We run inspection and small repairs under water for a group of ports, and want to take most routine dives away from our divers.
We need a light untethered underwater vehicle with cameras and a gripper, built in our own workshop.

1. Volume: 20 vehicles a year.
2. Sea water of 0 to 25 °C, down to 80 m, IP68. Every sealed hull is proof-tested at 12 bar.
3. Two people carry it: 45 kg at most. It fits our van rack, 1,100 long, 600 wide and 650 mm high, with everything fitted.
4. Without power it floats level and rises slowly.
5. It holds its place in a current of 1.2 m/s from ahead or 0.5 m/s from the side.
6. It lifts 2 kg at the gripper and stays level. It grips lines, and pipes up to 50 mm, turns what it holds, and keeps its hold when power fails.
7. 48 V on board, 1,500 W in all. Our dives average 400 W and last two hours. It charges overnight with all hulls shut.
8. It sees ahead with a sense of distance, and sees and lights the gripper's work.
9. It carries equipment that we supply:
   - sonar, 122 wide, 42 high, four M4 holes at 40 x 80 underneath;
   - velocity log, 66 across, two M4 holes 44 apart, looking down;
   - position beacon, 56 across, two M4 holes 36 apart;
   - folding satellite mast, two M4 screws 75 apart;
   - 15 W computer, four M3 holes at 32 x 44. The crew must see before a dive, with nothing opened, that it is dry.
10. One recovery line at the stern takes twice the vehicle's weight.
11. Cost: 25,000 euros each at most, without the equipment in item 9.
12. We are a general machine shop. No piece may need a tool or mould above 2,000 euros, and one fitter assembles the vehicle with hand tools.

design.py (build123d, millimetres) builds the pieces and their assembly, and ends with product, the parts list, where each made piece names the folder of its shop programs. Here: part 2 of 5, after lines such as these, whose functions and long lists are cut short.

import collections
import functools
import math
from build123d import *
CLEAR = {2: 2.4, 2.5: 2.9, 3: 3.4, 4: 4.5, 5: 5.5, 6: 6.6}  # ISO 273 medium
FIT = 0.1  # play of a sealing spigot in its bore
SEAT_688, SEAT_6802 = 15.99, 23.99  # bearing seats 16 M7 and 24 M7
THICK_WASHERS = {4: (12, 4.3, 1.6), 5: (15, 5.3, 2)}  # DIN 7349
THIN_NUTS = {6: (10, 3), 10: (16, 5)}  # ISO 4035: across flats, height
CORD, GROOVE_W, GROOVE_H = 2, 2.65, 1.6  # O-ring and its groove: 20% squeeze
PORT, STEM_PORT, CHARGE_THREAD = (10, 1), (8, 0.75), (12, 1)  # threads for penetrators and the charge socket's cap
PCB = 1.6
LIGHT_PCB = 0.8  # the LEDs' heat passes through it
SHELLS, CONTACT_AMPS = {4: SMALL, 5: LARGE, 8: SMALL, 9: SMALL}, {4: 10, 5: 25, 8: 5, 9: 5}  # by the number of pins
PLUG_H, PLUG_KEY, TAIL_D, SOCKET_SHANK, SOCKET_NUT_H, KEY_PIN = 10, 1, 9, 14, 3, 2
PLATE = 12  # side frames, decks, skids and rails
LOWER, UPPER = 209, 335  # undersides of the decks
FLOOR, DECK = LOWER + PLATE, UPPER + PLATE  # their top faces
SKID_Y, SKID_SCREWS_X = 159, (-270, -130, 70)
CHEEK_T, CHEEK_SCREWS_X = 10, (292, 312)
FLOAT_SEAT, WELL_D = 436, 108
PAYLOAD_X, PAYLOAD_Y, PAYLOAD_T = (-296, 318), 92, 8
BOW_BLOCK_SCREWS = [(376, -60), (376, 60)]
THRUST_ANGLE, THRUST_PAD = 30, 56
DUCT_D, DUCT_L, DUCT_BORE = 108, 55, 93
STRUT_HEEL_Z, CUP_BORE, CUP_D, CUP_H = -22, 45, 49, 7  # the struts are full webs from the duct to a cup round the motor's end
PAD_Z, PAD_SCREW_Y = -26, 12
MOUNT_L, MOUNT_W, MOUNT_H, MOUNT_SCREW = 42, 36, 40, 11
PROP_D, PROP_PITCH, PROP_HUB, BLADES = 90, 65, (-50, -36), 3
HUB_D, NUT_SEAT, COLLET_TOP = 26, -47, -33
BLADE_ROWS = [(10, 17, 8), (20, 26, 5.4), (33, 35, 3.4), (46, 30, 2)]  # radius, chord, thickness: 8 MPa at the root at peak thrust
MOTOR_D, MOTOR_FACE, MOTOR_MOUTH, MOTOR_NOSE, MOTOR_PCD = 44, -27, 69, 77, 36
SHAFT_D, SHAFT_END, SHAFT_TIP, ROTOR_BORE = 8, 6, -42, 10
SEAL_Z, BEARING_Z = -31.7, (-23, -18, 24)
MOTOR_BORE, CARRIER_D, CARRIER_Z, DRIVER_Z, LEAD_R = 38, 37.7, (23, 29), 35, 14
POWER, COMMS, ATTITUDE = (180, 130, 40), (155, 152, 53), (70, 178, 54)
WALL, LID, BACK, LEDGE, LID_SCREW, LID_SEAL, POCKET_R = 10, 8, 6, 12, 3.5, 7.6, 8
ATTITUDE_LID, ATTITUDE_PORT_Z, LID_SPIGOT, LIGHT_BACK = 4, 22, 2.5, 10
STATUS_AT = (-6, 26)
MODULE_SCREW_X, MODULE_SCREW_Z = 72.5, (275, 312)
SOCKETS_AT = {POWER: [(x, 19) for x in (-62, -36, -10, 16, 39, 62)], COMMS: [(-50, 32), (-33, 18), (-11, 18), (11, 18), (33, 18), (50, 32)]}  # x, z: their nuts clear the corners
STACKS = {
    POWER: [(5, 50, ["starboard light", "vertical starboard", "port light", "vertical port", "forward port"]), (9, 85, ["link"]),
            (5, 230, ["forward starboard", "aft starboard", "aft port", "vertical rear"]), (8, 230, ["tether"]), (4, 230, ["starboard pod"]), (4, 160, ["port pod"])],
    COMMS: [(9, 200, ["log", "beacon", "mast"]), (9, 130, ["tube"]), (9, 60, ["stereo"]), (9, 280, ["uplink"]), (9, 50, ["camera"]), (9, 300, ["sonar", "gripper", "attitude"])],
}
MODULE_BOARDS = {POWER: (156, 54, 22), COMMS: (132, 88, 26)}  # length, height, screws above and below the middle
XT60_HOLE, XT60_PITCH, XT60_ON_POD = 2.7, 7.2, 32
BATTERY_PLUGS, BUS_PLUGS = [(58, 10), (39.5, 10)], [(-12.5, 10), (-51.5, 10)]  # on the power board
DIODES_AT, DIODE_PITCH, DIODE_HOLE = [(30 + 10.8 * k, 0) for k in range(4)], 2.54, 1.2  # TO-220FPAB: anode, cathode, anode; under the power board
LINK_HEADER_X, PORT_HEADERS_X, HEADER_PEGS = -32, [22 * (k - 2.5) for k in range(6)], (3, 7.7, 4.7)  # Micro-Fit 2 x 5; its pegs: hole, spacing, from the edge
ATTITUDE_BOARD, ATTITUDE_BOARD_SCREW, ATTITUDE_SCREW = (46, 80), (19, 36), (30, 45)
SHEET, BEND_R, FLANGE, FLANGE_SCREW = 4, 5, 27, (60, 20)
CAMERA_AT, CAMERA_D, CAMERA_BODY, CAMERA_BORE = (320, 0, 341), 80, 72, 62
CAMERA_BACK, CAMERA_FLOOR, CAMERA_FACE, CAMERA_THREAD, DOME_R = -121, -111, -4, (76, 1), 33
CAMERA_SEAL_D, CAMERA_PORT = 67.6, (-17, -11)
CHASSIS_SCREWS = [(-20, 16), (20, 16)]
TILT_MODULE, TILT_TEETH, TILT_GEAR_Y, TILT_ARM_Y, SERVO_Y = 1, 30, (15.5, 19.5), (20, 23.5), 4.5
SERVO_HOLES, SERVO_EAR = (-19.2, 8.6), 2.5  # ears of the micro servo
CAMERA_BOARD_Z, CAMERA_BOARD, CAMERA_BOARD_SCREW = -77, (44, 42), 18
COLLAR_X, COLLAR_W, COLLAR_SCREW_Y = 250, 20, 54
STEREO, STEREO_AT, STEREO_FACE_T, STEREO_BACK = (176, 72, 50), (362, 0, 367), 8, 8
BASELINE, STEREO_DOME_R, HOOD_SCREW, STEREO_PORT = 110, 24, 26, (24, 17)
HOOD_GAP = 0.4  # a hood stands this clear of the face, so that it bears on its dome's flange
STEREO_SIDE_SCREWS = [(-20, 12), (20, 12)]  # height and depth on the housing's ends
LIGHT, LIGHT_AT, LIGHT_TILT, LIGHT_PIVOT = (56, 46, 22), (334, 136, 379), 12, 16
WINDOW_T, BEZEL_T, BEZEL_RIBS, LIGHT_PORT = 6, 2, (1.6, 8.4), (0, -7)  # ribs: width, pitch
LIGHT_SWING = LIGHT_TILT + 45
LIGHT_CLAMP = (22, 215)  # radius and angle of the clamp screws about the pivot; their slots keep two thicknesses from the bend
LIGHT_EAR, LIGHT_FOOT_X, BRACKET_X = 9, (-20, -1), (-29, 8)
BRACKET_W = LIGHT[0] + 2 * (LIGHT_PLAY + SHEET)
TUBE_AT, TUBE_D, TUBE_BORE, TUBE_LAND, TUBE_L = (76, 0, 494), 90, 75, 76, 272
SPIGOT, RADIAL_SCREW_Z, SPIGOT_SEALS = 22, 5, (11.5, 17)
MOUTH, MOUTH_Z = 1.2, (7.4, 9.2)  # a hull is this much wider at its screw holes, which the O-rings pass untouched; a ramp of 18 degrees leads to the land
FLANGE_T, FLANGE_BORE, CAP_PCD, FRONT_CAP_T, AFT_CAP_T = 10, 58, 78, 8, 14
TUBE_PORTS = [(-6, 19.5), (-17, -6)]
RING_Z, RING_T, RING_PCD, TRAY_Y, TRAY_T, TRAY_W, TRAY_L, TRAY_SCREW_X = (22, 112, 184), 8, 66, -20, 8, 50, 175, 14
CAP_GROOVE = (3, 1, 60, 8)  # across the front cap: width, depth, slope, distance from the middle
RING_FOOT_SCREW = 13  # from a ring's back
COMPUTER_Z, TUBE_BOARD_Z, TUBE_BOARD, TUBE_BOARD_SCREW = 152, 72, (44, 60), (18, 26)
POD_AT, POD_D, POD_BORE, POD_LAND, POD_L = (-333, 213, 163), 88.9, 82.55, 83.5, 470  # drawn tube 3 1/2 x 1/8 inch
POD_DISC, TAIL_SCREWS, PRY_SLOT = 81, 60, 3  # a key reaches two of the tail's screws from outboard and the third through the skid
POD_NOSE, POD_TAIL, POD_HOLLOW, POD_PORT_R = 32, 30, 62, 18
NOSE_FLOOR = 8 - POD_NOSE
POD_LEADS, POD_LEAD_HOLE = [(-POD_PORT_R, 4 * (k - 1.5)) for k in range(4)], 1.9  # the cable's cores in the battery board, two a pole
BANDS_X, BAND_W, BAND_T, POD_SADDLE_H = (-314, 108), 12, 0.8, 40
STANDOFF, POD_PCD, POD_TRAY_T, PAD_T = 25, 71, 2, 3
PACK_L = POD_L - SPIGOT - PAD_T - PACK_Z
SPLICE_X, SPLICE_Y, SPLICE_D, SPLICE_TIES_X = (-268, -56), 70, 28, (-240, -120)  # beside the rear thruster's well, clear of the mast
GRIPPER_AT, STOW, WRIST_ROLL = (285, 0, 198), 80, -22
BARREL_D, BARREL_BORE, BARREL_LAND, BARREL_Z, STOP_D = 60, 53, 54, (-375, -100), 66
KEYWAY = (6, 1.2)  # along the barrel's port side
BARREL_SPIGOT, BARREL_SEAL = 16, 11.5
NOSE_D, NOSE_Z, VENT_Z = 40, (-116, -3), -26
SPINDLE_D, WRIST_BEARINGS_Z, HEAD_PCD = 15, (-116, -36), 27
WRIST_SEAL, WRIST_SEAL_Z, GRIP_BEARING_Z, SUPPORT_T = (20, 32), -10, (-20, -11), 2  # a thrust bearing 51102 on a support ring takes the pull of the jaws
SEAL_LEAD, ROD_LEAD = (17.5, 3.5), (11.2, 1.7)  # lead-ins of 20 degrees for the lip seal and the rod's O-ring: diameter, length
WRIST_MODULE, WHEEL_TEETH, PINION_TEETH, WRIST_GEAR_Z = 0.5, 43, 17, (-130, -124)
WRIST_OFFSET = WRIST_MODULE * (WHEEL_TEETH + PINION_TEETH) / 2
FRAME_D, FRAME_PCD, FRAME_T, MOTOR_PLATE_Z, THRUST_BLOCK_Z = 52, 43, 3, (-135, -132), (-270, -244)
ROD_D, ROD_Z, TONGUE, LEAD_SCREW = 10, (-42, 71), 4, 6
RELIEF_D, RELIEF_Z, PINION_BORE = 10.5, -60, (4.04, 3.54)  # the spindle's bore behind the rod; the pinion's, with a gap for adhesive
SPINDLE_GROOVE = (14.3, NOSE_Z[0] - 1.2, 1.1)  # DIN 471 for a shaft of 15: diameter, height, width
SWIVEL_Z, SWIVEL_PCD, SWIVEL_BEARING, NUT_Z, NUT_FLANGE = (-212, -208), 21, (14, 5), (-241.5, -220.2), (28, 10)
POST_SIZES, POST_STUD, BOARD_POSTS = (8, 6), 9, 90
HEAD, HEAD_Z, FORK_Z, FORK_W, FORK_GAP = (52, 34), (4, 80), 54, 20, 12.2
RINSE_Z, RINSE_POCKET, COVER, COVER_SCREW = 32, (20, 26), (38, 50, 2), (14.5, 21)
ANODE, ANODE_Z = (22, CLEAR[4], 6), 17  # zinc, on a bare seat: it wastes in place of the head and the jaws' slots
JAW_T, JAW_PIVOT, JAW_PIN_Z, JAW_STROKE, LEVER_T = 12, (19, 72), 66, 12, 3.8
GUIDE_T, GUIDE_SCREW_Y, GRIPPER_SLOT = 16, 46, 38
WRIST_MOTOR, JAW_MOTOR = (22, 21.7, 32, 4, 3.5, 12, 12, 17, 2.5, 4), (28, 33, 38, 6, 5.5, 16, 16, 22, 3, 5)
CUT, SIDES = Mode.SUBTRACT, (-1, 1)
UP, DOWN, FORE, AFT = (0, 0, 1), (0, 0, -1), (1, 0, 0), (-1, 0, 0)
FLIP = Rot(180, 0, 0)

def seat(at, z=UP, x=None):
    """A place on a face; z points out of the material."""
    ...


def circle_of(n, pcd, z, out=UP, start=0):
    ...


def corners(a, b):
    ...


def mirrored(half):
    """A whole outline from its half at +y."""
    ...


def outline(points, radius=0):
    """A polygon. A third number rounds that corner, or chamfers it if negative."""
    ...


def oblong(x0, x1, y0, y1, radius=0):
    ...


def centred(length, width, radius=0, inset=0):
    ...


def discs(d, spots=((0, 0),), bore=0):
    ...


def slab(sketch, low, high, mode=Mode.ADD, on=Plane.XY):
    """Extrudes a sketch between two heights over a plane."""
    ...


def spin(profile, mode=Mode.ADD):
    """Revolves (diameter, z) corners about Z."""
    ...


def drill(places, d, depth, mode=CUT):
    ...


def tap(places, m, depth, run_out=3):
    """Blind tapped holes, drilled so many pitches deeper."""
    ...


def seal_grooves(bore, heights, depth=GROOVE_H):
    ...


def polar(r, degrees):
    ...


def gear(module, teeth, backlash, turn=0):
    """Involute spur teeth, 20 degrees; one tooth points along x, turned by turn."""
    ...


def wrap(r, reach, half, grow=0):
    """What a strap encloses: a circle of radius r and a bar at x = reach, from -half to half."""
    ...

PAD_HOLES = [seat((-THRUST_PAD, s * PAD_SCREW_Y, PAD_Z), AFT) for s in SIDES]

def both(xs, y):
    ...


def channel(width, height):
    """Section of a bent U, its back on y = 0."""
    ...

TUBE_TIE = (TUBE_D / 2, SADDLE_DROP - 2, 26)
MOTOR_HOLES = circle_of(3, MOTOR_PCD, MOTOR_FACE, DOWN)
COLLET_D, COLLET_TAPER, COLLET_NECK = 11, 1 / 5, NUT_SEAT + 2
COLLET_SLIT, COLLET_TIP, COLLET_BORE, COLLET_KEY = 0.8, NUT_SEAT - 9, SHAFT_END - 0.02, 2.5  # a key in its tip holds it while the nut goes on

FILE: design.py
SLEEVE_HEX, SLEEVE_D, SLEEVE_SHOULDER, SLEEVE_CONE = 14, 12, -43, (-40, -34)  # the cone bears on the slit length only
HEX_PLAY = 0.4  # of drawn hexagon bar in the printed hub, which the turned spigot centres


def on_cone(z):
    return COLLET_D - COLLET_TAPER * (COLLET_TOP - z), z


def make_collet_blank():
    with BuildPart() as blank:
        spin([(COLLET_BORE, COLLET_TOP), on_cone(COLLET_TOP), on_cone(COLLET_NECK), (3.8, COLLET_NECK), (3.8, NUT_SEAT), (5, NUT_SEAT), (5, COLLET_TIP, -0.5), (0, COLLET_TIP),
              (0, SHAFT_TIP - 0.8), (SHAFT_END - 0.2, SHAFT_TIP - 0.8), (SHAFT_END - 0.2, SHAFT_TIP - 0.2), (COLLET_BORE, SHAFT_TIP - 0.2)])
        slab(discs(COLLET_KEY), COLLET_TIP, COLLET_TIP + COLLET_KEY + 1, CUT)
    return blank.part


def make_collet():
    with BuildPart() as collet:
        add(make_collet_blank())
        slab(centred(14, COLLET_SLIT) + centred(COLLET_SLIT, 14), SHAFT_TIP + 0.5, COLLET_TOP, CUT)
        slab(hexagon(COLLET_KEY), COLLET_TIP, COLLET_TIP + COLLET_KEY, CUT)
    return collet.part


def make_cone_sleeve():  # its hexagon drives the propeller, which lies between its shoulder and the washer
    (throat, low), (mouth, high) = (on_cone(z) for z in SLEEVE_CONE)
    with BuildPart() as sleeve:
        slab(hexagon(SLEEVE_HEX), SLEEVE_SHOULDER, high)
        spin([(0, NUT_SEAT), (SLEEVE_D, NUT_SEAT, -0.3), (SLEEVE_D, SLEEVE_SHOULDER), (0, SLEEVE_SHOULDER)])
        spin([(0, NUT_SEAT), (throat, NUT_SEAT), (throat, low), (mouth, high), (0, high)], CUT)
    return sleeve.part


def blade_section(r, chord, thick, hand):
    rise = math.degrees(math.atan(PROP_PITCH / (2 * math.pi * r)))
    with BuildSketch(Plane((r, 0, sum(PROP_HUB) / 2), (0, *polar(1, hand * rise)), FORE)) as section:
        with BuildLine():
            for s in SIDES:
                ThreePointArc((-chord / 2, s * 0.5), (0, s * thick / 2), (chord / 2, s * 0.5))
                Line((s * chord / 2, -0.5), (s * chord / 2, 0.5))
        make_face()
    return section.sketch.face()


def make_blade(hand):
    with BuildPart() as blade:
        loft([blade_section(*row, hand) for row in BLADE_ROWS])
        slab(discs(PROP_D), -DUCT_L, 0, Mode.INTERSECT)
    return blade.part


def make_propeller(hand):
    low, high = PROP_HUB
    with BuildPart() as propeller:
        slab(discs(HUB_D), low, high)
        blade = make_blade(hand)
        with PolarLocations(0, BLADES, 30):
            add(blade)
        slab(hexagon(SLEEVE_HEX + HEX_PLAY), SLEEVE_SHOULDER, COLLET_TOP, CUT)
        slab(discs(SLEEVE_D + FIT), NUT_SEAT, SLEEVE_SHOULDER, CUT)
        slab(discs(20.6), low - 1, NUT_SEAT, CUT)
    return propeller.part


def make_right_propeller():
    return make_propeller(1)


def make_left_propeller():
    return make_propeller(-1)


def make_hub_collar():
    """Marks a right-handed propeller. It lies under the nut, in place of the washer."""
    return make_sleeve(20, CLEAR[5], THICK_WASHERS[5][2])


def make_duct():
    r, body = DUCT_BORE / 2, MOTOR_D / 2 + 0.3
    base, rim = MOTOR_FACE - 4, MOTOR_FACE + CUP_H
    strut = outline([(body, base), (r + 3, STRUT_HEEL_Z), (r + 4, -4), (body, 16)])
    with BuildPart() as duct:
        spin([(DUCT_BORE + 1, -DUCT_L, 0.8), (DUCT_BORE + 6, -DUCT_L, 0.8), (DUCT_D + 1, -20, 120), (DUCT_D - 1, 0, 2.2), (DUCT_D - 11, 0, 2.6), (DUCT_BORE, -18, 80), (DUCT_BORE, -46, 80)])
        spin([(28.3, base), (CUP_D, base), (CUP_D, rim, -1), (CUP_BORE, rim), (CUP_BORE, MOTOR_FACE), (28.3, MOTOR_FACE)])
        spin([(28.3, base), (38, base), (38, SEAL_Z - 1.5), (16, SEAL_Z - 1.5), (16, SEAL_Z - 0.4), (28.3, SEAL_Z - 0.4)])  # this lip keeps the shaft seal in
        drill([h * Pos(0, 0, 7) for h in MOTOR_HOLES], 8.4, 3)
        drill([seat((0, s * (DUCT_D / 2 + 1), -10), (0, s, 0)) for s in SIDES], 5, 4)
        for angle in (60, 180, 300):
            slab(strut, -1.75, 1.75, on=Plane.XZ.rotated((0, 0, angle)))
        slab(oblong(-MOUNT_W / 2, MOUNT_W / 2, PAD_Z - 11, PAD_Z + 11, 5), -THRUST_PAD, -r - 0.6, on=Plane.YZ)
        drill([h * Pos(0, 0, 4) for h in MOTOR_HOLES], CLEAR[3], 4)
        drill(PAD_HOLES, 5, 9)  # for heat-set inserts M4
    return duct.part


def make_thruster_board():
    with BuildPart() as board:
        slab(discs(MOTOR_BORE - 1, bore=3.2), 0, PCB)
    return board.part


# ---------------------------------------------------------------- Sealed boxes: modules, lights and stereo camera


def lid_spots(size):
    x, y = size[0] / 2 - LID_SCREW, size[1] / 2 - LID_SCREW
    return corners(x - 1, y - 1) + [(0, s * y) for s in SIDES if size[0] > 100] + [(s * x, 0) for s in SIDES if size[1] > 100]


def seal_line(size, grow=0):
    return centred(*size[:2], POCKET_R + WALL - LID_SEAL + grow, LID_SEAL - grow)


def sealed_box(size, top, floor, thread=7):
    """A box open at the top, with an O-ring's groove and tapped holes in its rim."""
    slab(centred(*size[:2], 5), 0, top)
    slab(centred(*size[:2], POCKET_R, WALL), floor, top, CUT)
    slab(seal_line(size, GROOVE_W / 2) - seal_line(size, -GROOVE_W / 2), top - GROOVE_H, top, CUT)
    tap([Pos(x, y, top) for x, y in lid_spots(size)], 3, thread)


def make_lid(size, thick=LID):
    with BuildPart() as lid:
        slab(centred(*size[:2], 5), 0, thick)
        slab(discs(CLEAR[3], lid_spots(size)), 0, thick, CUT)
    return lid.part


def make_lid_seal(size):
    path = seal_line(size).wire()
    with BuildPart() as ring:
        with BuildSketch(Plane(path @ 0, z_dir=path % 0)):
            Circle(CORD / 2)
        sweep(path=path)
    return ring.part


def socket_seats(size):
    """x points along each socket's key."""
    forward = AFT if size == POWER else FORE
    return [seat((x, size[1] / 2, z), (0, 1, 0), forward) * Rot(0, 0, way) for (x, z), (_, way, _) in zip(SOCKETS_AT[size], STACKS[size])]


def key_pin(shell):
    return Pos(shell.flange / 2 - 0.75 * KEY_PIN, 0)


def back_holes(size):
    return [seat((s * MODULE_SCREW_X, z - FLOOR - size[1] / 2, 0), DOWN) for s in SIDES for z in MODULE_SCREW_Z]


def board_seat(size):
    return Pos(0, (MODULE_BOARDS[size][1] - size[1]) / 2 + WALL + 2, LEDGE)


def board_spots(size):
    length, _, screw = MODULE_BOARDS[size]
    return corners(length / 2 - 4, screw)


def board_holes(size):
    return [board_seat(size) * Pos(x, y) for x, y in board_spots(size)]


ATTITUDE_BOARD_HOLES = [Pos(x, y, LEDGE) for x, y in corners(*ATTITUDE_BOARD_SCREW)]
ATTITUDE_PORTS = [seat((0, s * ATTITUDE[1] / 2, ATTITUDE_PORT_Z), (0, s, 0)) for s in (1, -1)]
STATUS_SEAT = seat((*STATUS_AT, 0), DOWN)


def make_module_box(size):
    with BuildPart() as box:
        sealed_box(size, size[2] - LID, LEDGE)
        slab(centred(min(MODULE_BOARDS[size][0] - 16, 2 * MODULE_SCREW_X - 9), size[1] - 2 * WALL - 4, POCKET_R), BACK, LEDGE, CUT)  # the board lies on the ledges beside this
        tap(board_holes(size), 3, 6)
        tap(back_holes(size), 4, 7.1, run_out=2)
        for at, (pins, _, _) in zip(socket_seats(size), STACKS[size]):  # a plain, anodised hole for each socket, and a blind one for the pin that clocks it
            drill([at], SHELLS[pins].thread + 0.5, WALL + 1)
            drill([at * key_pin(SHELLS[pins])], KEY_PIN + FIT, KEY_PIN + 0.5)
    return box.part


def make_power_box():
    x, y = POWER[0] / 2 - WALL, POWER[1] / 2 - WALL
    with BuildPart() as box:
        add(make_module_box(POWER))
        slab(oblong(-x, x, y - 20, y, POCKET_R), LEDGE - 4, LEDGE, CUT)  # clears the sockets' nuts
        drill([STATUS_SEAT], STEM_PORT[0], BACK)
    return box.part


def make_power_lid():
    return make_lid(POWER)


def make_comms_box():
    x, y = COMMS[0] / 2 - WALL, COMMS[1] / 2 - WALL
    with BuildPart() as box:
        add(make_module_box(COMMS))
        slab(oblong(-x, x, max(h.position.Y for h in board_holes(COMMS)) + 5, y, POCKET_R), LEDGE - 4, LEDGE, CUT)  # clears the pins of the outer headers
    return box.part


def make_comms_lid():
    return make_lid(COMMS)


def make_attitude_box():
    with BuildPart() as box:
        sealed_box(ATTITUDE, ATTITUDE[2] - ATTITUDE_LID, LEDGE, 11)
        tap(ATTITUDE_BOARD_HOLES, 3, 7)
        tap([seat((x, y, 0), DOWN) for x, y in corners(*ATTITUDE_SCREW)], 4, 10)
        drill(ATTITUDE_PORTS, PORT[0] + 0.2, WALL)
    return box.part


def make_attitude_lid():  # its spigot props the acetal walls against the sea
    with BuildPart() as lid:
        add(make_lid(ATTITUDE, ATTITUDE_LID))
        slab(centred(*ATTITUDE[:2], POCKET_R, WALL + FIT), -LID_SPIGOT, 0)
    return lid.part


def make_board(size, spots, hole=3.2):
    with BuildPart() as board:
        slab(centred(*size, 4), 0, PCB)
        slab(discs(hole, spots), 0, PCB, CUT)
    return board.part


def peg_holes(size, headers):
    hole, spacing, inset = HEADER_PEGS
    slab(discs(hole, [(x + s * spacing / 2, MODULE_BOARDS[size][1] / 2 - inset) for x in headers for s in SIDES]), 0, PCB, CUT)


def make_power_board():
    with BuildPart() as board:
        add(make_board(MODULE_BOARDS[POWER][:2], board_spots(POWER)))
        peg_holes(POWER, [LINK_HEADER_X])
        slab(discs(DIODE_HOLE, [(x + k * DIODE_PITCH, y) for x, y in DIODES_AT for k in (-1, 0, 1)]), 0, PCB, CUT)
        slab(discs(XT60_HOLE, [(x + s * XT60_PITCH / 2, y) for x, y in BATTERY_PLUGS + BUS_PLUGS for s in SIDES]), 0, PCB, CUT)
    return board.part


def make_battery_diode():  # hangs under the power board, its isolated back on the box, which the sea cools
    back = BACK - LEDGE
    with BuildPart() as diode:
        slab(oblong(-5, 5, -19, -3, 0.5), back, back + 4.5)
        for x in (-DIODE_PITCH, 0, DIODE_PITCH):
            slab(oblong(x - 0.4, x + 0.4, -3, 0.3), back + 2.4, back + 3)
            slab(oblong(x - 0.4, x + 0.4, -0.3, 0.3), back + 3, PCB + 1)
    return diode.part


def make_comms_board():
    with BuildPart() as board:
        add(make_board(MODULE_BOARDS[COMMS][:2], board_spots(COMMS)))
        peg_holes(COMMS, PORT_HEADERS_X)
    return board.part


def make_attitude_board():
    return make_board(ATTITUDE_BOARD, corners(*ATTITUDE_BOARD_SCREW))


CLAMP_AT = Vector(polar(LIGHT_CLAMP[0], LIGHT_CLAMP[1] - LIGHT_TILT))  # from the pivot: along the beam, and up
LIGHT_PIVOTS = [seat((s * LIGHT[0] / 2, 0, LIGHT_PIVOT), (s, 0, 0)) for s in SIDES]
LIGHT_CLAMPS = [Pos(0, CLAMP_AT.Y, CLAMP_AT.X) * at for at in LIGHT_PIVOTS]
LIGHT_STEM = seat((*LIGHT_PORT, 0), DOWN)


def make_light_body():
    with BuildPart() as body:
        sealed_box(LIGHT, LIGHT[2], LIGHT_BACK)
        for s in SIDES:  # ears for the clamp screws
            slab(Pos(s * (LIGHT[0] - WALL) / 2, CLAMP_AT.Y) * centred(WALL, WALL), -LIGHT_EAR, 0)
        tap(LIGHT_PIVOTS + LIGHT_CLAMPS, 4, 7.1, run_out=1.6)
        drill([LIGHT_STEM], STEM_PORT[0], LIGHT_BACK)
    return body.part


def make_light_window():
    return make_lid(LIGHT, WINDOW_T)


def make_light_bezel():
    with BuildPart() as bezel:
        add(make_lid(LIGHT, BEZEL_T))
        slab(centred(*LIGHT[:2], 6, 7), 0, BEZEL_T, CUT)
        for k in (-1, 0, 1):  # ribs guard the window
            slab(Pos(0, k * BEZEL_RIBS[1]) * centred(LIGHT[0] - WALL, BEZEL_RIBS[0]), 0, BEZEL_T)
    return bezel.part


def make_light_board():  # bonded with 0.1 of thermal epoxy (1 W/m K) to the body's back, which cools it
    with BuildPart() as board:
        slab(centred(*LIGHT[:2], POCKET_R - 0.5, WALL + 0.5), 0, LIGHT_PCB)
        slab(oblong(-4, 4, -LIGHT_PORT[1] - 4, LIGHT[1], 3), 0, LIGHT_PCB, CUT)
    return board.part


def make_light_bracket():
    (aft, fore), height, (r, start) = BRACKET_X, LIGHT_AT[2] - DECK, LIGHT_CLAMP
    with BuildPart() as bracket:
        slab(channel(BRACKET_W, height + 20), aft, fore, on=Plane.YZ)
        slab(outline([(aft, 0), (fore, 0), (fore, height + 6, 5), (aft, height + 17, 8)]), -40, 40, Mode.INTERSECT, Plane.XZ)
        slab(discs(CLEAR[4], [(0, height)]) + discs(2.5, [(1, 13)]), -40, 40, CUT, Plane.XZ)
        with BuildSketch(Plane.XZ):  # the ends of these slots stop the light
            with BuildLine(mode=Mode.PRIVATE):
                swing = CenterArc((0, height), r, start - LIGHT_SWING, LIGHT_SWING)
            SlotArc(swing, CLEAR[4])
        extrude(amount=40, both=True, mode=CUT)
        slab(discs(4, [(x, 0) for x in LIGHT_FOOT_X]), 0, SHEET, CUT)
    return bracket.part


EYES = [(s * BASELINE / 2, 0) for s in SIDES]
STEREO_SIDE_HOLES = [seat((s * STEREO[0] / 2, y, z), (s, 0, 0)) for s in SIDES for y, z in STEREO_SIDE_SCREWS]
STEREO_STEM = seat((*STEREO_PORT, 0), DOWN)
IMAGER, IMAGER_EARS, IMAGER_SOCKETS = 29, [(0, -19), (0, 19)], (12, 24)
FACE_SCREWS = [(-12, 0), (12, 0)]
STEREO_SEAL_D = 2 * STEREO_DOME_R - 1


def make_stereo_housing():
    with BuildPart() as housing:
        sealed_box(STEREO, STEREO[2], STEREO_BACK)
        tap([Pos(x + a, b, STEREO_BACK) for x, _ in EYES for a, b in IMAGER_EARS], 3, 4.8)
        tap(STEREO_SIDE_HOLES, 4, 7.1, run_out=1.6)
        tap([seat((y, STEREO[1] / 2, x - STEREO_AT[0]), (0, 1, 0)) for x, y in BOW_BLOCK_SCREWS], 4, 6)
        drill([STEREO_STEM], PORT[0], STEREO_BACK)
    return housing.part


def make_stereo_face():
    with BuildPart() as face:
        add(make_lid(STEREO, STEREO_FACE_T))
        drill([Pos(x, y, STEREO_FACE_T) for x, y in lid_spots(STEREO)[:4]], 6.5, 4)
        slab(discs(2 * STEREO_DOME_R - 8, EYES), 0, STEREO_FACE_T, CUT)
        slab(discs(STEREO_SEAL_D + GROOVE_W, EYES, STEREO_SEAL_D - GROOVE_W), STEREO_FACE_T - GROOVE_H, STEREO_FACE_T, CUT)
        tap([Pos(x + a, b, STEREO_FACE_T) for x, _ in EYES for a, b in corners(HOOD_SCREW - 3, HOOD_SCREW - 3)], 3, 4.8)
        tap(above(FACE_SCREWS, STEREO_FACE_T), 3, 4.8)
        slab(centred(3.2, 56, 1.55), STEREO_FACE_T - 0.6, STEREO_FACE_T, CUT)
    return face.part


def make_lens_hood():
    """Clamps a dome; its petals shade it from above and below."""
    with BuildPart() as hood:
        slab(centred(66, STEREO[1], 12), HOOD_GAP, 30)
        slab(centred(61, STEREO[1] - 5, 10), 6, 30, CUT)
        slab(outline([(-40, 8), (-31, 8), (-14, 28, 8), (14, 28, 8), (31, 8), (40, 8), (40, 31), (-40, 31)]), -40, 40, CUT, Plane.XZ)
        spin([(0, 0), (2 * STEREO_DOME_R + 6.4, 0), (2 * STEREO_DOME_R + 6.4, 3), (2 * STEREO_DOME_R + 0.6, 3), (2 * STEREO_DOME_R + 0.6, 6), (0, 6)], CUT)
        slab(discs(CLEAR[3], corners(HOOD_SCREW - 3, HOOD_SCREW - 3)), 0, 6, CUT)
    return hood.part


def make_dome(r, wall, flange_d, flange_t):
    """A hemisphere about the origin, its flange below z = 0."""
    with BuildPart() as dome:
        Sphere(r)
        Sphere(r - wall, mode=CUT)
        split(bisect_by=Plane.XY)
        slab(discs(flange_d, bore=2 * (r - wall)), -flange_t, 0)
    return dome.part


def make_stereo_imager():
    with BuildPart() as imager:
        slab(centred(IMAGER, 46, 3), 0, 2)
        slab(centred(IMAGER, IMAGER, 3), 2, 32)
        for width, z in zip((9, 12.8), IMAGER_SOCKETS):  # JST GH, 6 and 9 pins
            slab(centred(IMAGER, width) - centred(IMAGER - 6.4, width), z - 2.2, z + 2.2, CUT)
        spin([(0, 32), (24, 32), (24, 44), (30, 46), (30, 58, -1), (22, 58), (20, 56), (0, 56)])
        slab(discs(CLEAR[3], IMAGER_EARS), 0, 2, CUT)
    return imager.part


def make_stereo_cheek():
    """Drawn in side view: x forward, y up."""
    with BuildPart() as cheek:
        slab(outline([(284, DECK, 1), (321, DECK), (321, 326, 3), (386, 331, 3), (386, 403, 3), (356, 403, 6), (324, 374, 20), (284, 366, 4)]), -CHEEK_T / 2, CHEEK_T / 2)
        slab(discs(CLEAR[4], [(STEREO_AT[0] + z, STEREO_AT[2] + y) for y, z in STEREO_SIDE_SCREWS]), -CHEEK_T / 2, CHEEK_T / 2, CUT)
        tap([seat((x, DECK, 0), (0, -1, 0)) for x in CHEEK_SCREWS_X], 5, 10)
    return cheek.part


# ---------------------------------------------------------------- Tilting camera

CAMERA_STEM = seat((*CAMERA_PORT, CAMERA_BACK), DOWN)
TILT_CENTRES = TILT_MODULE * TILT_TEETH
SERVO_SEAT = seat((0, SERVO_Y, -TILT_CENTRES), (0, 1, 0), UP)
SERVO_SCREWS = [SERVO_SEAT * Pos(x, 0) * FLIP for x in SERVO_HOLES]
CAMERA_BOARD_SEAT = seat((0, SERVO_Y + SERVO_EAR - 3, CAMERA_BOARD_Z), (0, -1, 0), FORE)
TILT_PLANE = Plane((0, 0, 0), UP, (0, 1, 0))  # x forward, heights along the tilt axis
SENSOR_SCREWS, SENSOR_LEAD = [(-7.5, -7.5), (7.5, 7.5)], -7


def make_camera_housing():
    thread = CAMERA_THREAD[0]
    with BuildPart() as housing:
        spin([(0, CAMERA_BACK), (CAMERA_BODY, CAMERA_BACK, -1), (CAMERA_BODY, -54), (CAMERA_D, -50), (CAMERA_D, -14, -0.5), (thread - 1.6, -14), (thread - 1.6, -12), (thread, -12),
              (thread, CAMERA_FACE, -0.7), (CAMERA_BORE, CAMERA_FACE, -0.3), (CAMERA_BORE, CAMERA_FLOOR), (0, CAMERA_FLOOR)])
        for z in range(-45, -18, 8):
            slab(discs(CAMERA_D + 1, bore=CAMERA_BODY), z, z + 4, CUT)  # cooling ribs
        slab(discs(CAMERA_SEAL_D + GROOVE_W, bore=CAMERA_SEAL_D - GROOVE_W), CAMERA_FACE - GROOVE_H, CAMERA_FACE, CUT)
        drill([CAMERA_STEM], PORT[0], CAMERA_FLOOR - CAMERA_BACK)
        tap([Pos(x, y, CAMERA_FLOOR) for x, y in CHASSIS_SCREWS], 3, 6)
    return housing.part


def make_dome_ring():
    thread = CAMERA_THREAD[0]
    with BuildPart() as ring:
        spin([(thread, -12), (CAMERA_D, -12, -0.3), (CAMERA_D, 3, -1), (2 * DOME_R + 1, 3), (2 * DOME_R + 1, 0), (thread + 0.4, 0), (thread + 0.4, -3), (thread, -3)])
    return ring.part


def make_camera_chassis():
    (inner, outer), web = TILT_ARM_Y, SERVO_Y + SERVO_EAR
    with BuildPart() as chassis:
        slab(discs(CAMERA_BORE - 2), CAMERA_FLOOR, CAMERA_FLOOR + 3)
        for low, high in ((inner, outer), (-outer, -inner)):
            slab(outline([(CAMERA_FLOOR, -8), (6, -8, 6), (6, 8, 6), (CAMERA_FLOOR, 8)]), low, high, on=TILT_PLANE)
        slab(outline([(CAMERA_FLOOR, -23), (-56, -23), (-18.6, -11, 2), (-18.6, 11, 2), (-56, 23), (CAMERA_FLOOR, 23)]), web, web + 4, on=TILT_PLANE)
        slab(oblong(-TILT_CENTRES - 17, -TILT_CENTRES + 6.4, -6.4, 24), web, web + 4, CUT, TILT_PLANE)
        drill([h * Pos(0, 0, -SERVO_EAR) for h in SERVO_SCREWS], 1.7, 4)
        drill([h * FLIP for h in SERVO_SCREWS], 6, SERVO_Y + outer)  # a screwdriver reaches the servo's screws
        bosses = [CAMERA_BOARD_SEAT * Pos(s * CAMERA_BOARD_SCREW, 0) for s in SIDES]
        drill(bosses, 6.5, 4, Mode.ADD)
        drill(bosses, 2.3, 7)
        slab(discs(3.05), -outer, outer, CUT, TILT_PLANE)  # the pivot pins are bonded in
        slab(discs(CLEAR[3], CHASSIS_SCREWS), CAMERA_FLOOR, CAMERA_FLOOR + 3, CUT)
        slab(oblong(-CAMERA_BORE, CAMERA_PORT[0] + 6.5, CAMERA_PORT[1] - 6.5, CAMERA_PORT[1] + 6.5, 6), CAMERA_FLOOR, CAMERA_FLOOR + 3, CUT)  # the lead is laid in from the side
    return chassis.part


def make_tilt_cradle():
    inner, outer = TILT_GEAR_Y
    with BuildPart() as cradle:
        slab(gear(TILT_MODULE, TILT_TEETH, 0.15), inner, outer, on=TILT_PLANE)
        slab(oblong(-9, -5, -10, 10), -outer, inner, on=TILT_PLANE)
        slab(outline([(-9, -10), (5, -5, 4), (5, 5, 4), (-9, 10)]), -outer, -inner, on=TILT_PLANE)
        slab(discs(3.2), -outer, outer, CUT, TILT_PLANE)
        slab(discs(1.7, SENSOR_SCREWS), -9, -5, CUT)
        slab(oblong(-3, 11, SENSOR_LEAD - 3, SENSOR_LEAD + 3, 1), -9, -5, CUT)
    return cradle.part


def make_tilt_pinion():  # bonded on the servo's 21-tooth spline
    with BuildPart() as pinion:
        slab(gear(TILT_MODULE, TILT_TEETH, 0.15, 180 / TILT_TEETH), 0, TILT_GEAR_Y[1] - TILT_GEAR_Y[0])
        slab(discs(4.85), 0, 2.8, CUT)
    return pinion.part


def make_camera_sensor():
    with BuildPart() as sensor:
        slab(centred(20, 20, 2), -5, -2.5)
        spin([(0, -2.5), (13, -2.5), (13, 10), (15, 11), (15, 20, -0.6), (10, 20), (9, 19), (0, 19)])
        slab(discs(2.4, SENSOR_SCREWS), -5, -2.5, CUT)
    return sensor.part


def make_servo_case():
    with BuildPart() as case:
        slab(oblong(-16.7, 6.1, -6.1, 6.1, 0.6), -15.9, 6.8)
        slab(oblong(-21.45, 10.85, -6.1, 6.1, 1), 0, SERVO_EAR)
        slab(discs(11.6), 6.8, 10.8)
        slab(discs(5), 8.8, 10.8, CUT)
        slab(discs(2.3, [(x, 0) for x in SERVO_HOLES]), 0, SERVO_EAR, CUT)
    return case.part


def make_servo_output():
    with BuildPart() as output:
        slab(discs(4.8), 8.8, 13.8)
    return output.part


def make_camera_board():
    return make_board(CAMERA_BOARD, [(s * CAMERA_BOARD_SCREW, 0) for s in SIDES])

def make_camera_collar():
    """About the camera's axis; x across, y up. A screw across the slit draws it shut."""
    foot = DECK - CAMERA_AT[2]
    with BuildPart() as collar:
        slab(discs(CAMERA_D), -COLLAR_W / 2, COLLAR_W / 2)
        slab(oblong(-COLLAR_SCREW_Y - 8, COLLAR_SCREW_Y + 8, foot, foot + 8, 2), -COLLAR_W / 2, COLLAR_W / 2)
        slab(oblong(-9, 9, 30, 50, 2), -COLLAR_W / 2, COLLAR_W / 2)
        slab(discs(CAMERA_BODY), -COLLAR_W / 2, COLLAR_W / 2, CUT)
        slab(oblong(-1, 1, 30, 51), -COLLAR_W / 2, COLLAR_W / 2, CUT)
        drill([seat((9, 44.5, 0), FORE)], CLEAR[4], 9)
        drill([seat((-9, 44.5, 0), AFT)], 5, 9)
        drill([seat((s * COLLAR_SCREW_Y, foot + 8, 0), (0, 1, 0)) for s in SIDES], CLEAR[5], 8)
    return collar.part


# ---------------------------------------------------------------- Computer tube and battery pods


def radial_holes(d, z, start=0):
    return circle_of(3, d, z, FORE, start)


def make_hull(d, bore, land, length, spigot, starts):
    """A tube with three screw holes in each mouth, and a sealing land behind them."""
    end = [(bore, spigot + 2), (land, spigot + 1), (land, MOUTH_Z[1]), (land + MOUTH, MOUTH_Z[0]), (land + MOUTH, 0, -0.4), (d, 0, -0.3)]
    with BuildPart() as hull:
        spin([*end, *[(p[0], length - p[1], *p[2:]) for p in reversed(end)]])
        drill(radial_holes(d, RADIAL_SCREW_Z, starts[0]) + radial_holes(d, length - RADIAL_SCREW_Z, starts[1]), CLEAR[3], (d - land) / 2 + 1)
    return hull.part


def stepped_spigot(land, length, z=0, way=1):
    """The corners of what enters a hull, from its shoulder at z to its tip."""
    return [(land + MOUTH - FIT, z), (land + MOUTH - FIT, z + way * (MOUTH_Z[0] - 0.3)), (land - FIT, z + way * (MOUTH_Z[0] + 0.3)), (land - FIT, z + way * length, -0.8)]


def make_clear_tube():
    return make_hull(TUBE_D, TUBE_BORE, TUBE_LAND, TUBE_L, SPIGOT, (90, 90))


def make_tube_flange():
    with BuildPart() as flange:
        spin([(FLANGE_BORE, -FLANGE_T, -0.8), (TUBE_D, -FLANGE_T, -0.5), (TUBE_D, 0, -0.3), *stepped_spigot(TUBE_LAND, SPIGOT), (FLANGE_BORE, SPIGOT, -0.3)])
        seal_grooves(TUBE_LAND, SPIGOT_SEALS)
        tap(circle_of(6, CAP_PCD, -FLANGE_T, DOWN), 3, 6)
        tap(radial_holes(TUBE_LAND + MOUTH, RADIAL_SCREW_Z, 90), 3, 6.4)
        tap(circle_of(4, RING_PCD, SPIGOT), 3, 6)
    return flange.part


def tube_cap(thick):
    """Its inner face lies on z = 0, the spigot above it."""
    spin([(0, -thick), (TUBE_D, -thick, -1), (TUBE_D, 0, -0.5), (FLANGE_BORE - FIT, 0), (FLANGE_BORE - FIT, 7, -0.6), (0, 7)])
    seal_grooves(FLANGE_BORE, [3.5])
    drill(circle_of(6, CAP_PCD, 0), CLEAR[3], thick)


def make_front_cap():
    with BuildPart() as cap:
        tube_cap(FRONT_CAP_T)
        width, depth, _, off = CAP_GROOVE
        slab(oblong(-TUBE_D, TUBE_D, off - width / 2, off + width / 2), -FRONT_CAP_T, depth - FRONT_CAP_T, CUT)
    return cap.part


TUBE_VENT_ANGLE = 80
TUBE_VENT = Rot(0, 0, TUBE_VENT_ANGLE) * seat((TUBE_D / 2 - 1, 0, -AFT_CAP_T / 2), FORE)


def make_aft_cap():
    with BuildPart() as cap:
        tube_cap(AFT_CAP_T)
        slab(discs(PORT[0], TUBE_PORTS), -AFT_CAP_T, 7, CUT)
        drill([TUBE_VENT * Pos(0, 0, 1)], 11, 1)
        drill([TUBE_VENT], 6, 8)
        drill([TUBE_VENT], 5, 24)
        drill([Pos(*polar(23, TUBE_VENT_ANGLE), 7)], 3, 7 + AFT_CAP_T / 2)  # the vent's way in
    return cap.part


def ring_with_segment(top):
    """Solid below that height."""
    slab(discs(TUBE_BORE - 1) - (discs(FLANGE_BORE + 1) & oblong(-40, 40, top, 40)), 0, RING_T)
    drill(circle_of(4, RING_PCD, RING_T), CLEAR[3], RING_T)


def make_tray_ring():
    with BuildPart() as ring:
        ring_with_segment(TRAY_Y)
        slab(oblong(-TRAY_W / 2 - 0.3, TRAY_W / 2 + 0.3, TRAY_Y, TRAY_Y + TRAY_T), 0, RING_T, CUT)
        slab(oblong(-TRAY_SCREW_X - 4, TRAY_SCREW_X + 4, TRAY_Y - 9, TRAY_Y), RING_T, RING_FOOT_SCREW + 4)  # a foot, so that a driver reaches the tray's screws
        drill([seat((s * TRAY_SCREW_X, TRAY_Y, RING_FOOT_SCREW), (0, 1, 0)) for s in SIDES], 2.3, 9)
    return ring.part


TRAY_END_SCREWS = [(s * TRAY_SCREW_X, TRAY_Y + TRAY_T / 2) for s in SIDES]


def make_heat_ring():
    """Leads the computer's heat from the tray into the aft flange, with paste on both faces: 2.5 K/W to the sea."""
    with BuildPart() as ring:
        ring_with_segment(TRAY_Y + TRAY_T)
        slab(discs(CLEAR[4], TRAY_END_SCREWS), 0, RING_T, CUT)
    return ring.part


TRAY_SEAT = seat((0, TRAY_Y, 0), (0, 1, 0), AFT)  # the tray's y runs along the tube
RING_SEATS = [Pos(0, 0, RING_Z[1] + RING_T) * Rot(0, 180, 0), Pos(0, 0, RING_Z[2])]  # the first one's foot points aft
TRAY_SPOTS = [(s * TRAY_SCREW_X, (ring * Pos(0, 0, RING_FOOT_SCREW)).position.Z) for ring in RING_SEATS for s in SIDES]
TUBE_BOARD_SPOTS = [(x, TUBE_BOARD_Z + y) for x, y in corners(*TUBE_BOARD_SCREW)]
COMPUTER_SPOTS, COMPUTER_SOCKET = corners(16, 22), -25


def make_computer_tray():
    aft = RING_Z[0] + RING_T
    with BuildPart() as tray:
        slab(oblong(-TRAY_W / 2, TRAY_W / 2, aft, aft + TRAY_L, 1), 0, TRAY_T)
        slab(discs(CLEAR[3], TRAY_SPOTS + [(x, COMPUTER_Z + y) for x, y in COMPUTER_SPOTS]), 0, TRAY_T, CUT)
        slab(discs(3, TUBE_BOARD_SPOTS), 0, TRAY_T, CUT)
        tap([seat((x, aft, TRAY_T / 2), (0, -1, 0)) for x, _ in TRAY_END_SCREWS], 4, 9)
    return tray.part


def make_tube_board():
    return make_board(TUBE_BOARD, corners(*TUBE_BOARD_SCREW))


def make_computer():
    with BuildPart() as computer:
        slab(centred(44, 58, 2), 0, 16)
        for x in range(-18, 19, 6):
            slab(oblong(x - 0.8, x + 0.8, -18, 27), 16, 28)  # heat sink
        slab(oblong(-9.5, 9.5, COMPUTER_SOCKET - 2.2, COMPUTER_SOCKET + 2.2), 12.8, 16, CUT)  # JST GH, 14 pins
        drill([seat((x, y, 0), DOWN) for x, y in COMPUTER_SPOTS], 3, 6)
    return computer.part


def make_pod_tube():
    return make_hull(POD_D, POD_BORE, POD_LAND, POD_L, SPIGOT, (TAIL_SCREWS, 0))


def pod_cap(outside, floor, screws=0):
    """The spigot stands on z = 0, the outside hangs below it."""
    spin([*outside, (POD_D, 0, -0.5), *stepped_spigot(POD_LAND, SPIGOT), (POD_HOLLOW, SPIGOT, -0.5), *floor])
    seal_grooves(POD_LAND, SPIGOT_SEALS)
    tap(radial_holes(POD_LAND + MOUTH, RADIAL_SCREW_Z, screws), 3, 6.6)


def make_pod_nose():
    with BuildPart() as nose:
        pod_cap([(0, 3 - POD_NOSE), (20, 3 - POD_NOSE), (20, -POD_NOSE, -0.5), (34, -POD_NOSE, 3), (POD_D, -15, 22)],
                [(POD_HOLLOW, NOSE_FLOOR + 6), (42, NOSE_FLOOR), (0, NOSE_FLOOR)])
    return nose.part


POD_PORTS = circle_of(4, 2 * POD_PORT_R, -POD_TAIL, DOWN, 180)


def make_pod_tail():
    with BuildPart() as tail:
        pod_cap([(0, -POD_TAIL), (POD_D, -POD_TAIL, 14)], [(POD_HOLLOW, 10 - POD_TAIL, 1), (0, 10 - POD_TAIL)], TAIL_SCREWS)
        for s in SIDES:  # a blade prises the tail out here
            slab(oblong(-20, 20, s * (POD_LAND + MOUTH) / 2, s * POD_D), -PRY_SLOT, 0, CUT)
        drill(POD_PORTS, PORT[0], 10)
        tap(circle_of(3, POD_PCD, SPIGOT, start=60), 3, 7)
    return tail.part


def make_pod_disc(thick, hole, bore):
    with BuildPart() as disc:
        slab(discs(POD_DISC, bore=bore), 0, thick)
        drill(circle_of(3, POD_PCD, thick, start=60), hole, thick)
    return disc.part


def make_battery_tray():
    return make_pod_disc(POD_TRAY_T, CLEAR[3], 36)


def make_battery_board():
    with BuildPart() as board:
        add(make_pod_disc(PCB, 3.2, 0))
        slab(discs(XT60_HOLE, both([XT60_ON_POD], XT60_PITCH / 2)), 0, PCB, CUT)
        slab(discs(POD_LEAD_HOLE, POD_LEADS), 0, PCB, CUT)
    return board.part


def make_battery_pad():
    return make_sleeve(62, 36, PAD_T)


def make_nose_pad():
    return make_sleeve(POD_DISC - 1, 50, PAD_T)


def make_battery_pack():  # five layers of cells between round spacers
    with BuildPart() as pack:
        slab(discs(66), 0, PACK_L)
        for z in (4, PACK_L / 2 - 3, PACK_L - 6):
            slab(discs(POD_DISC + 0.5), z, z + 6)
    return pack.part


POD_GAP = POD_AT[1] - SKID_Y - PLATE / 2  # from a pod's axis to its skid
POD_BAND = (POD_D / 2, POD_GAP + PLATE, POD_SADDLE_H / 2)
POD_SADDLE_HOLES = [seat((POD_GAP - 2.5, s * 14, 0), AFT) for s in SIDES]


def make_pod_saddle():
    """About the pod's axis; x points to the skid."""
    with BuildPart() as saddle:
        slab(oblong(36, POD_GAP, -POD_SADDLE_H / 2, POD_SADDLE_H / 2), -10, 10)
        slab(discs(POD_D), -10, 10, CUT)
        drill(POD_SADDLE_HOLES, CLEAR[4], 3)
        drill([h * FLIP for h in POD_SADDLE_HOLES], 8.4, 8)
    return saddle.part


def make_band_clamp():
    with BuildPart() as band:
        slab(wrap(*POD_BAND, BAND_T) - wrap(*POD_BAND), -BAND_W / 2, BAND_W / 2)
        slab(oblong(POD_BAND[1] + BAND_T, POD_BAND[1] + 11, -10, 10, 3), -7, 7)  # worm housing
        drill([seat((POD_BAND[1] + 6, 16, 0), (0, 1, 0))], 7, 6, Mode.ADD)
    return band.part


def make_tie(inside, outside, head, width=4.8):
    with BuildPart() as tie:
        slab(outside - inside, -width / 2, width / 2)
        slab(oblong(head - 5, head - 0.6, -4, 4, 1), -width / 2 - 1.5, width / 2 + 1.5)
    return tie.part


def make_tube_tie():
    return make_tie(wrap(*TUBE_TIE), wrap(*TUBE_TIE, 1.3), -TUBE_D / 2)


PLUG_WRAP = (12, TUBE_AT[2] + TUBE_PORTS[1][1] - FLOAT_SEAT, 6)


def make_plug_strap():
    """Holds the tube's plug down to the payload plate."""
    with BuildPart() as strap:
        slab(wrap(*PLUG_WRAP, 1.5) - wrap(*PLUG_WRAP), -8, 8)
    return strap.part


def make_plug_tie():
    with BuildPart() as tie:
        add(make_tie(wrap(*PLUG_WRAP), wrap(*PLUG_WRAP, 1.3), -PLUG_WRAP[0]))
        slab(oblong(-PLUG_WRAP[0] - 25, -PLUG_WRAP[0] - 1, -0.65, 0.65), -2.4, 2.4)
    return tie.part


def make_splice_tie():
    """Round the splice and through the payload plate under it."""
    size = (SPLICE_D / 2, SPLICE_D / 2 + PAYLOAD_T, SPLICE_D / 2)
    return make_tie(wrap(*size), wrap(*size, 1.3), -SPLICE_D / 2)


# ---------------------------------------------------------------- Gripper

FRAME_SPOTS = [polar(FRAME_PCD / 2, a) for a in (80, 160, 280)]
GRIPPER_VENT = seat((0, 1 - NOSE_D / 2, VENT_Z), (0, -1, 0))
TAIL_T = 8
GRIPPER_STEM = seat((0, 0, BARREL_Z[0] - TAIL_T), DOWN)


def make_gripper_barrel():
    length, (width, depth) = BARREL_Z[1] - BARREL_Z[0], KEYWAY
    with BuildPart() as barrel:
        add(make_hull(BARREL_D, BARREL_BORE, BARREL_LAND, length, BARREL_SPIGOT, (60, 60)))
        slab(oblong(-width / 2, width / 2, BARREL_D / 2 - depth, BARREL_D), 0, length, CUT)
    return barrel.part


def make_gripper_nose():
    (back, front), joint, bearing, support = NOSE_Z, BARREL_Z[1], WRIST_BEARINGS_Z[1], GRIP_BEARING_Z[0] - SUPPORT_T
    with BuildPart() as nose:
        spin([(SEAT_6802, back, -0.3), *stepped_spigot(BARREL_LAND, BARREL_SPIGOT, joint, -1)[::-1], (STOP_D, joint, -0.3), (STOP_D, joint + 8, -2), (NOSE_D, joint + 8, 3), (NOSE_D, front, -1),
              (WRIST_SEAL[1], front, -0.5), (WRIST_SEAL[1], WRIST_SEAL_Z), (29, WRIST_SEAL_Z, -0.3), (29, support), (24.5, support), (24.5, bearing + 6),  # seal 20 x 32 x 7, bearing 51102
              (SEAT_6802, bearing + 5), (SEAT_6802, bearing), (21, bearing), (21, back + 5), (SEAT_6802, back + 5)])  # bearings 6802
        seal_grooves(BARREL_LAND, [joint - BARREL_SEAL])
        tap(radial_holes(BARREL_LAND + MOUTH, joint - RADIAL_SCREW_Z, 60), 3, 6.4)
        tap([seat((x, y, back), DOWN) for x, y in FRAME_SPOTS], 3, 7)
        drill([GRIPPER_VENT * Pos(0, 0, 1)], 11, 1)
        drill([GRIPPER_VENT], 6, 10)
    return nose.part


def make_gripper_tail():
    with BuildPart() as tail:
        spin([(PORT[0], -TAIL_T), (STOP_D, -TAIL_T, -2), (STOP_D, 0, -0.3), *stepped_spigot(BARREL_LAND, BARREL_SPIGOT), (34, BARREL_SPIGOT, -0.5), (34, 0), (PORT[0], 0)])
        seal_grooves(BARREL_LAND, [BARREL_SEAL])
        tap(radial_holes(BARREL_LAND + MOUTH, RADIAL_SCREW_Z, 60), 3, 6.4)
    return tail.part


GUIDE_BOSS = BARREL_D / 2 + 10


def make_gripper_guide():
    """About the gripper's axis; x points down. Its ears lie under the lower deck."""
    deck = GRIPPER_AT[2] - LOWER
    with BuildPart() as guide:
        slab(outline(mirrored([(GUIDE_BOSS, 16, 4), (deck + 22, GUIDE_SCREW_Y + 8, 4), (deck, GUIDE_SCREW_Y + 8, 1), (deck, GRIPPER_SLOT - 3.5, 3.2),
                               (-37, GRIPPER_SLOT - 3.5, 22)])), -GUIDE_T / 2, GUIDE_T / 2)
        key = oblong(0.1 - KEYWAY[0] / 2, KEYWAY[0] / 2 - 0.1, BARREL_D / 2 - KEYWAY[1] + 0.2, BARREL_D)
        slab(discs(BARREL_D + 0.2) + discs(6.4, [(s * 6, BARREL_D / 2) for s in SIDES]) - key, -GUIDE_T / 2, GUIDE_T / 2, CUT)  # the key keeps the barrel from rolling
        slab(discs(9, [polar(BARREL_D / 2 - 1.5, a) for a in (60, 180, 300)]), -GUIDE_T / 2, GUIDE_T / 2, CUT)  # the barrel's screw heads pass
        tap([seat((deck, s * GUIDE_SCREW_Y, 0), AFT) for s in SIDES], 5, 15)
        drill([seat((GUIDE_BOSS, 0, 0), FORE)], 5, 11)
    return guide.part


WHEEL_SCREW_Z, SPINDLE_FLAT = -120.5, 7


def make_wrist_spindle():
    shoulder, back, tip = GRIP_BEARING_Z[1], WRIST_GEAR_Z[0], HEAD_Z[0] + 3
    with BuildPart() as spindle:
        spin([(RELIEF_D, back), (SPINDLE_D, back, -0.5), (SPINDLE_D, shoulder), (SEAL_LEAD[0], shoulder), (WRIST_SEAL[0], shoulder + SEAL_LEAD[1]), (WRIST_SEAL[0], 0),
              (HEAD[1], 0, -0.3), (HEAD[1], HEAD_Z[0], -0.3), (15.95, HEAD_Z[0]), (15.95, tip, -0.4), (ROD_LEAD[0], tip), (ROD_D, tip - ROD_LEAD[1]), (ROD_D, RELIEF_Z + 0.1), (RELIEF_D, RELIEF_Z)])
        slab(oblong(SPINDLE_FLAT, 10, -5, 5), WHEEL_SCREW_Z - 3, WHEEL_SCREW_Z + 3, CUT)
        slab(discs(SPINDLE_D + 1, bore=SPINDLE_GROOVE[0]), SPINDLE_GROOVE[1], sum(SPINDLE_GROOVE[1:]), CUT)  # its circlip takes the push of opening jaws
        drill(circle_of(4, HEAD_PCD, HEAD_Z[0], start=45), CLEAR[3], HEAD_Z[0])
    return spindle.part


def make_wrist_wheel():
    low, high = WRIST_GEAR_Z
    with BuildPart() as wheel:
        slab(gear(WRIST_MODULE, WHEEL_TEETH, 0.04), low, high)
        spin([(0, high), (20, high), (20, SPINDLE_GROOVE[1], -0.3), (0, SPINDLE_GROOVE[1])])
        slab(discs(SPINDLE_D + 0.02), low, NOSE_Z[0], CUT)
        drill([seat((10, 0, WHEEL_SCREW_Z), FORE)], 3, 4)
    return wheel.part


def d_shaft(d, flat):
    return discs(d) - oblong(flat - d / 2, d, -d, d)


def make_wrist_pinion():
    with BuildPart() as pinion:
        slab(gear(WRIST_MODULE, PINION_TEETH, 0.04), *WRIST_GEAR_Z)
        slab(d_shaft(*PINION_BORE), *WRIST_GEAR_Z, CUT)
    return pinion.part


def motor_holes(motor, z, out=UP):
    return circle_of(4, motor[7], z, out, 45)


def make_motor_plate():
    low, high = MOTOR_PLATE_Z
    with BuildPart() as plate:
        slab(discs(FRAME_D, bore=8), low, high)
        slab(discs(WRIST_MOTOR[6] + 0.1, [(WRIST_OFFSET, 0)]), low, high, CUT)
        drill([Pos(WRIST_OFFSET, 0) * h for h in motor_holes(WRIST_MOTOR, high)], CLEAR[2.5], high - low)
        slab(discs(CLEAR[3], FRAME_SPOTS), low, high, CUT)
    return plate.part


COUPLING_SCREW_Z = THRUST_BLOCK_Z[0] + 8


def make_thrust_block():
    low, high = THRUST_BLOCK_Z
    with BuildPart() as block:
        spin([(16.05, low, -0.3), (30, low, -0.3), (30, high - FRAME_T), (FRAME_D, high - FRAME_T, -0.3), (FRAME_D, high, -0.3), (9, high), (9, high - 3), (16.05, high - 3)])
        drill(motor_holes(JAW_MOTOR, high), CLEAR[3], high - low)
        slab(discs(CLEAR[3], FRAME_SPOTS), high - FRAME_T, high, CUT)
        slab(discs(8, [(FRAME_PCD / 2 - 1, 0)]), high - FRAME_T, high, CUT)  # the wrist motor's leads
        drill([seat((15, 0, COUPLING_SCREW_Z), FORE)], 5, 8)  # a key reaches the coupling's set screw
    return block.part


COLLAR_Z = THRUST_BLOCK_Z[1] - 8  # the coupling bears on the thrust bearing here
COUPLING_L = 15.4  # behind the collar: it leaves the lead screw 0.1 of end play
ROD_SEAL_Z, ROD_THREAD, PIN_SEAT = -8, 12, 3.97
ROD_GROUND = ROD_D - 0.08  # hard chrome, which keeps it from galling in the spindle, adds 0.03
SWIVEL_NUT_Z, SCREW_TIP = SWIVEL_Z[0] - SWIVEL_BEARING[1], NUT_Z[1] - 1.3
DRAW_ROD_Z = (SWIVEL_NUT_Z - THIN_NUTS[LEAD_SCREW][1] - 0.9, ROD_Z[0] + ROD_THREAD)
SWIVEL_SCREWS = circle_of(3, SWIVEL_PCD, SWIVEL_Z[0] - NUT_FLANGE[1], DOWN, 60)


def make_screw_coupling():
    with BuildPart() as coupling:
        spin([(JAW_MOTOR[3], COLLAR_Z - COUPLING_L), (14, COLLAR_Z - COUPLING_L, -0.3), (14, COLLAR_Z), (7.97, COLLAR_Z), (7.97, COLLAR_Z + 9, -0.3), (LEAD_SCREW, COLLAR_Z + 9)])
        drill([seat((7, 0, COUPLING_SCREW_Z), FORE)], 3, 5)
    return coupling.part


def make_stud(low, high):
    with BuildPart() as stud:
        spin([(0, low), (LEAD_SCREW, low, -0.7), (LEAD_SCREW, high, -0.7), (0, high)])
    return stud.part


def make_lead_screw():
    return make_stud(COLLAR_Z - 1, SCREW_TIP)


def make_draw_rod():
    return make_stud(*DRAW_ROD_Z)


def make_jaw_nut():
    """Its cup holds the swivel's bearing; the cup's floor pushes the rod to open the jaws."""
    (low, floor), high, (d, flange), cup = NUT_Z, SWIVEL_Z[0], NUT_FLANGE, SWIVEL_BEARING[0] + 0.2
    with BuildPart() as nut:
        spin([(LEAD_SCREW, low), (12, low, -0.5), (12, high - flange), (d, high - flange, -0.3), (d, high, -0.3), (cup, high, -0.3), (cup, floor),
              (CLEAR[LEAD_SCREW], floor), (CLEAR[LEAD_SCREW], SCREW_TIP), (LEAD_SCREW, SCREW_TIP)])
        drill(SWIVEL_SCREWS, CLEAR[3], flange)
    return nut.part


def make_swivel_plate():
    """Shuts the nut's cup. Its forks ride on the guide posts, which take the screw's torque."""
    with BuildPart() as plate:
        slab(discs(FRAME_D - 2, bore=7) - oblong(NUT_FLANGE[0] / 2, FRAME_D, -FRAME_D, FRAME_D), *SWIVEL_Z)
        with BuildSketch(Plane.XY.offset(SWIVEL_Z[0])):
            for x, y in FRAME_SPOTS:
                SlotCenterPoint((1.2 * x, 1.2 * y), (0.97 * x, 0.97 * y), POST_SIZES[1] + 0.3)
        extrude(amount=SWIVEL_Z[1] - SWIVEL_Z[0], mode=CUT)
        drill(SWIVEL_SCREWS, 3, 20)
    return plate.part


POST_L, POST_STOP = MOTOR_PLATE_Z[0] - THRUST_BLOCK_Z[1], MOTOR_PLATE_Z[0] - SWIVEL_Z[1] - JAW_STROKE


def make_guide_post():
    """Its step stops the nut when the jaws are wide open."""
    thick, thin = POST_SIZES
    with BuildPart() as post:
        spin([(0, -POST_STUD), (3, -POST_STUD, -0.4), (3, -1.1), (2.3, -1.1), (2.3, 0), (thick, 0, -0.3), (thick, POST_STOP), (thin, POST_STOP), (thin, POST_L, -0.3), (0, POST_L)])
        tap([Pos(0, 0, POST_L)], 3, 7)
        drill([seat((0, thick / 2, 20), (0, 1, 0))], 2.5, thick)  # for a tommy bar
    return post.part


def make_push_rod():
    low, high = ROD_Z
    with BuildPart() as rod:
        spin([(0, low), (ROD_GROUND, low, -0.5), (ROD_GROUND, high, -0.5), (0, high)])
        slab(discs(ROD_D + 1, bore=ROD_D - 1.6), ROD_SEAL_Z - 0.65, ROD_SEAL_Z + 0.65, CUT)  # O-ring 8 x 1
        tap([seat((0, 0, low), DOWN)], LEAD_SCREW, ROD_THREAD + 2)
        for s in SIDES:
            slab(oblong(-6, 6, s * TONGUE / 2, s * 6), FORK_Z, high, CUT)
        drill([seat((0, 3, JAW_PIN_Z), (0, 1, 0))], PIN_SEAT, 6)
    return rod.part


JAW_SCREWS = [seat((s * JAW_PIVOT[0], FORK_W / 2, JAW_PIVOT[1]), (0, 1, 0)) for s in SIDES]
COVER_SEAT, ANODE_SEAT = seat((0, -HEAD[1] / 2, RINSE_Z), (0, -1, 0), FORE), seat((0, HEAD[1] / 2, ANODE_Z), (0, 1, 0))
COVER_SCREWS = [COVER_SEAT * Pos(x, y) for x, y in corners(*COVER_SCREW)]
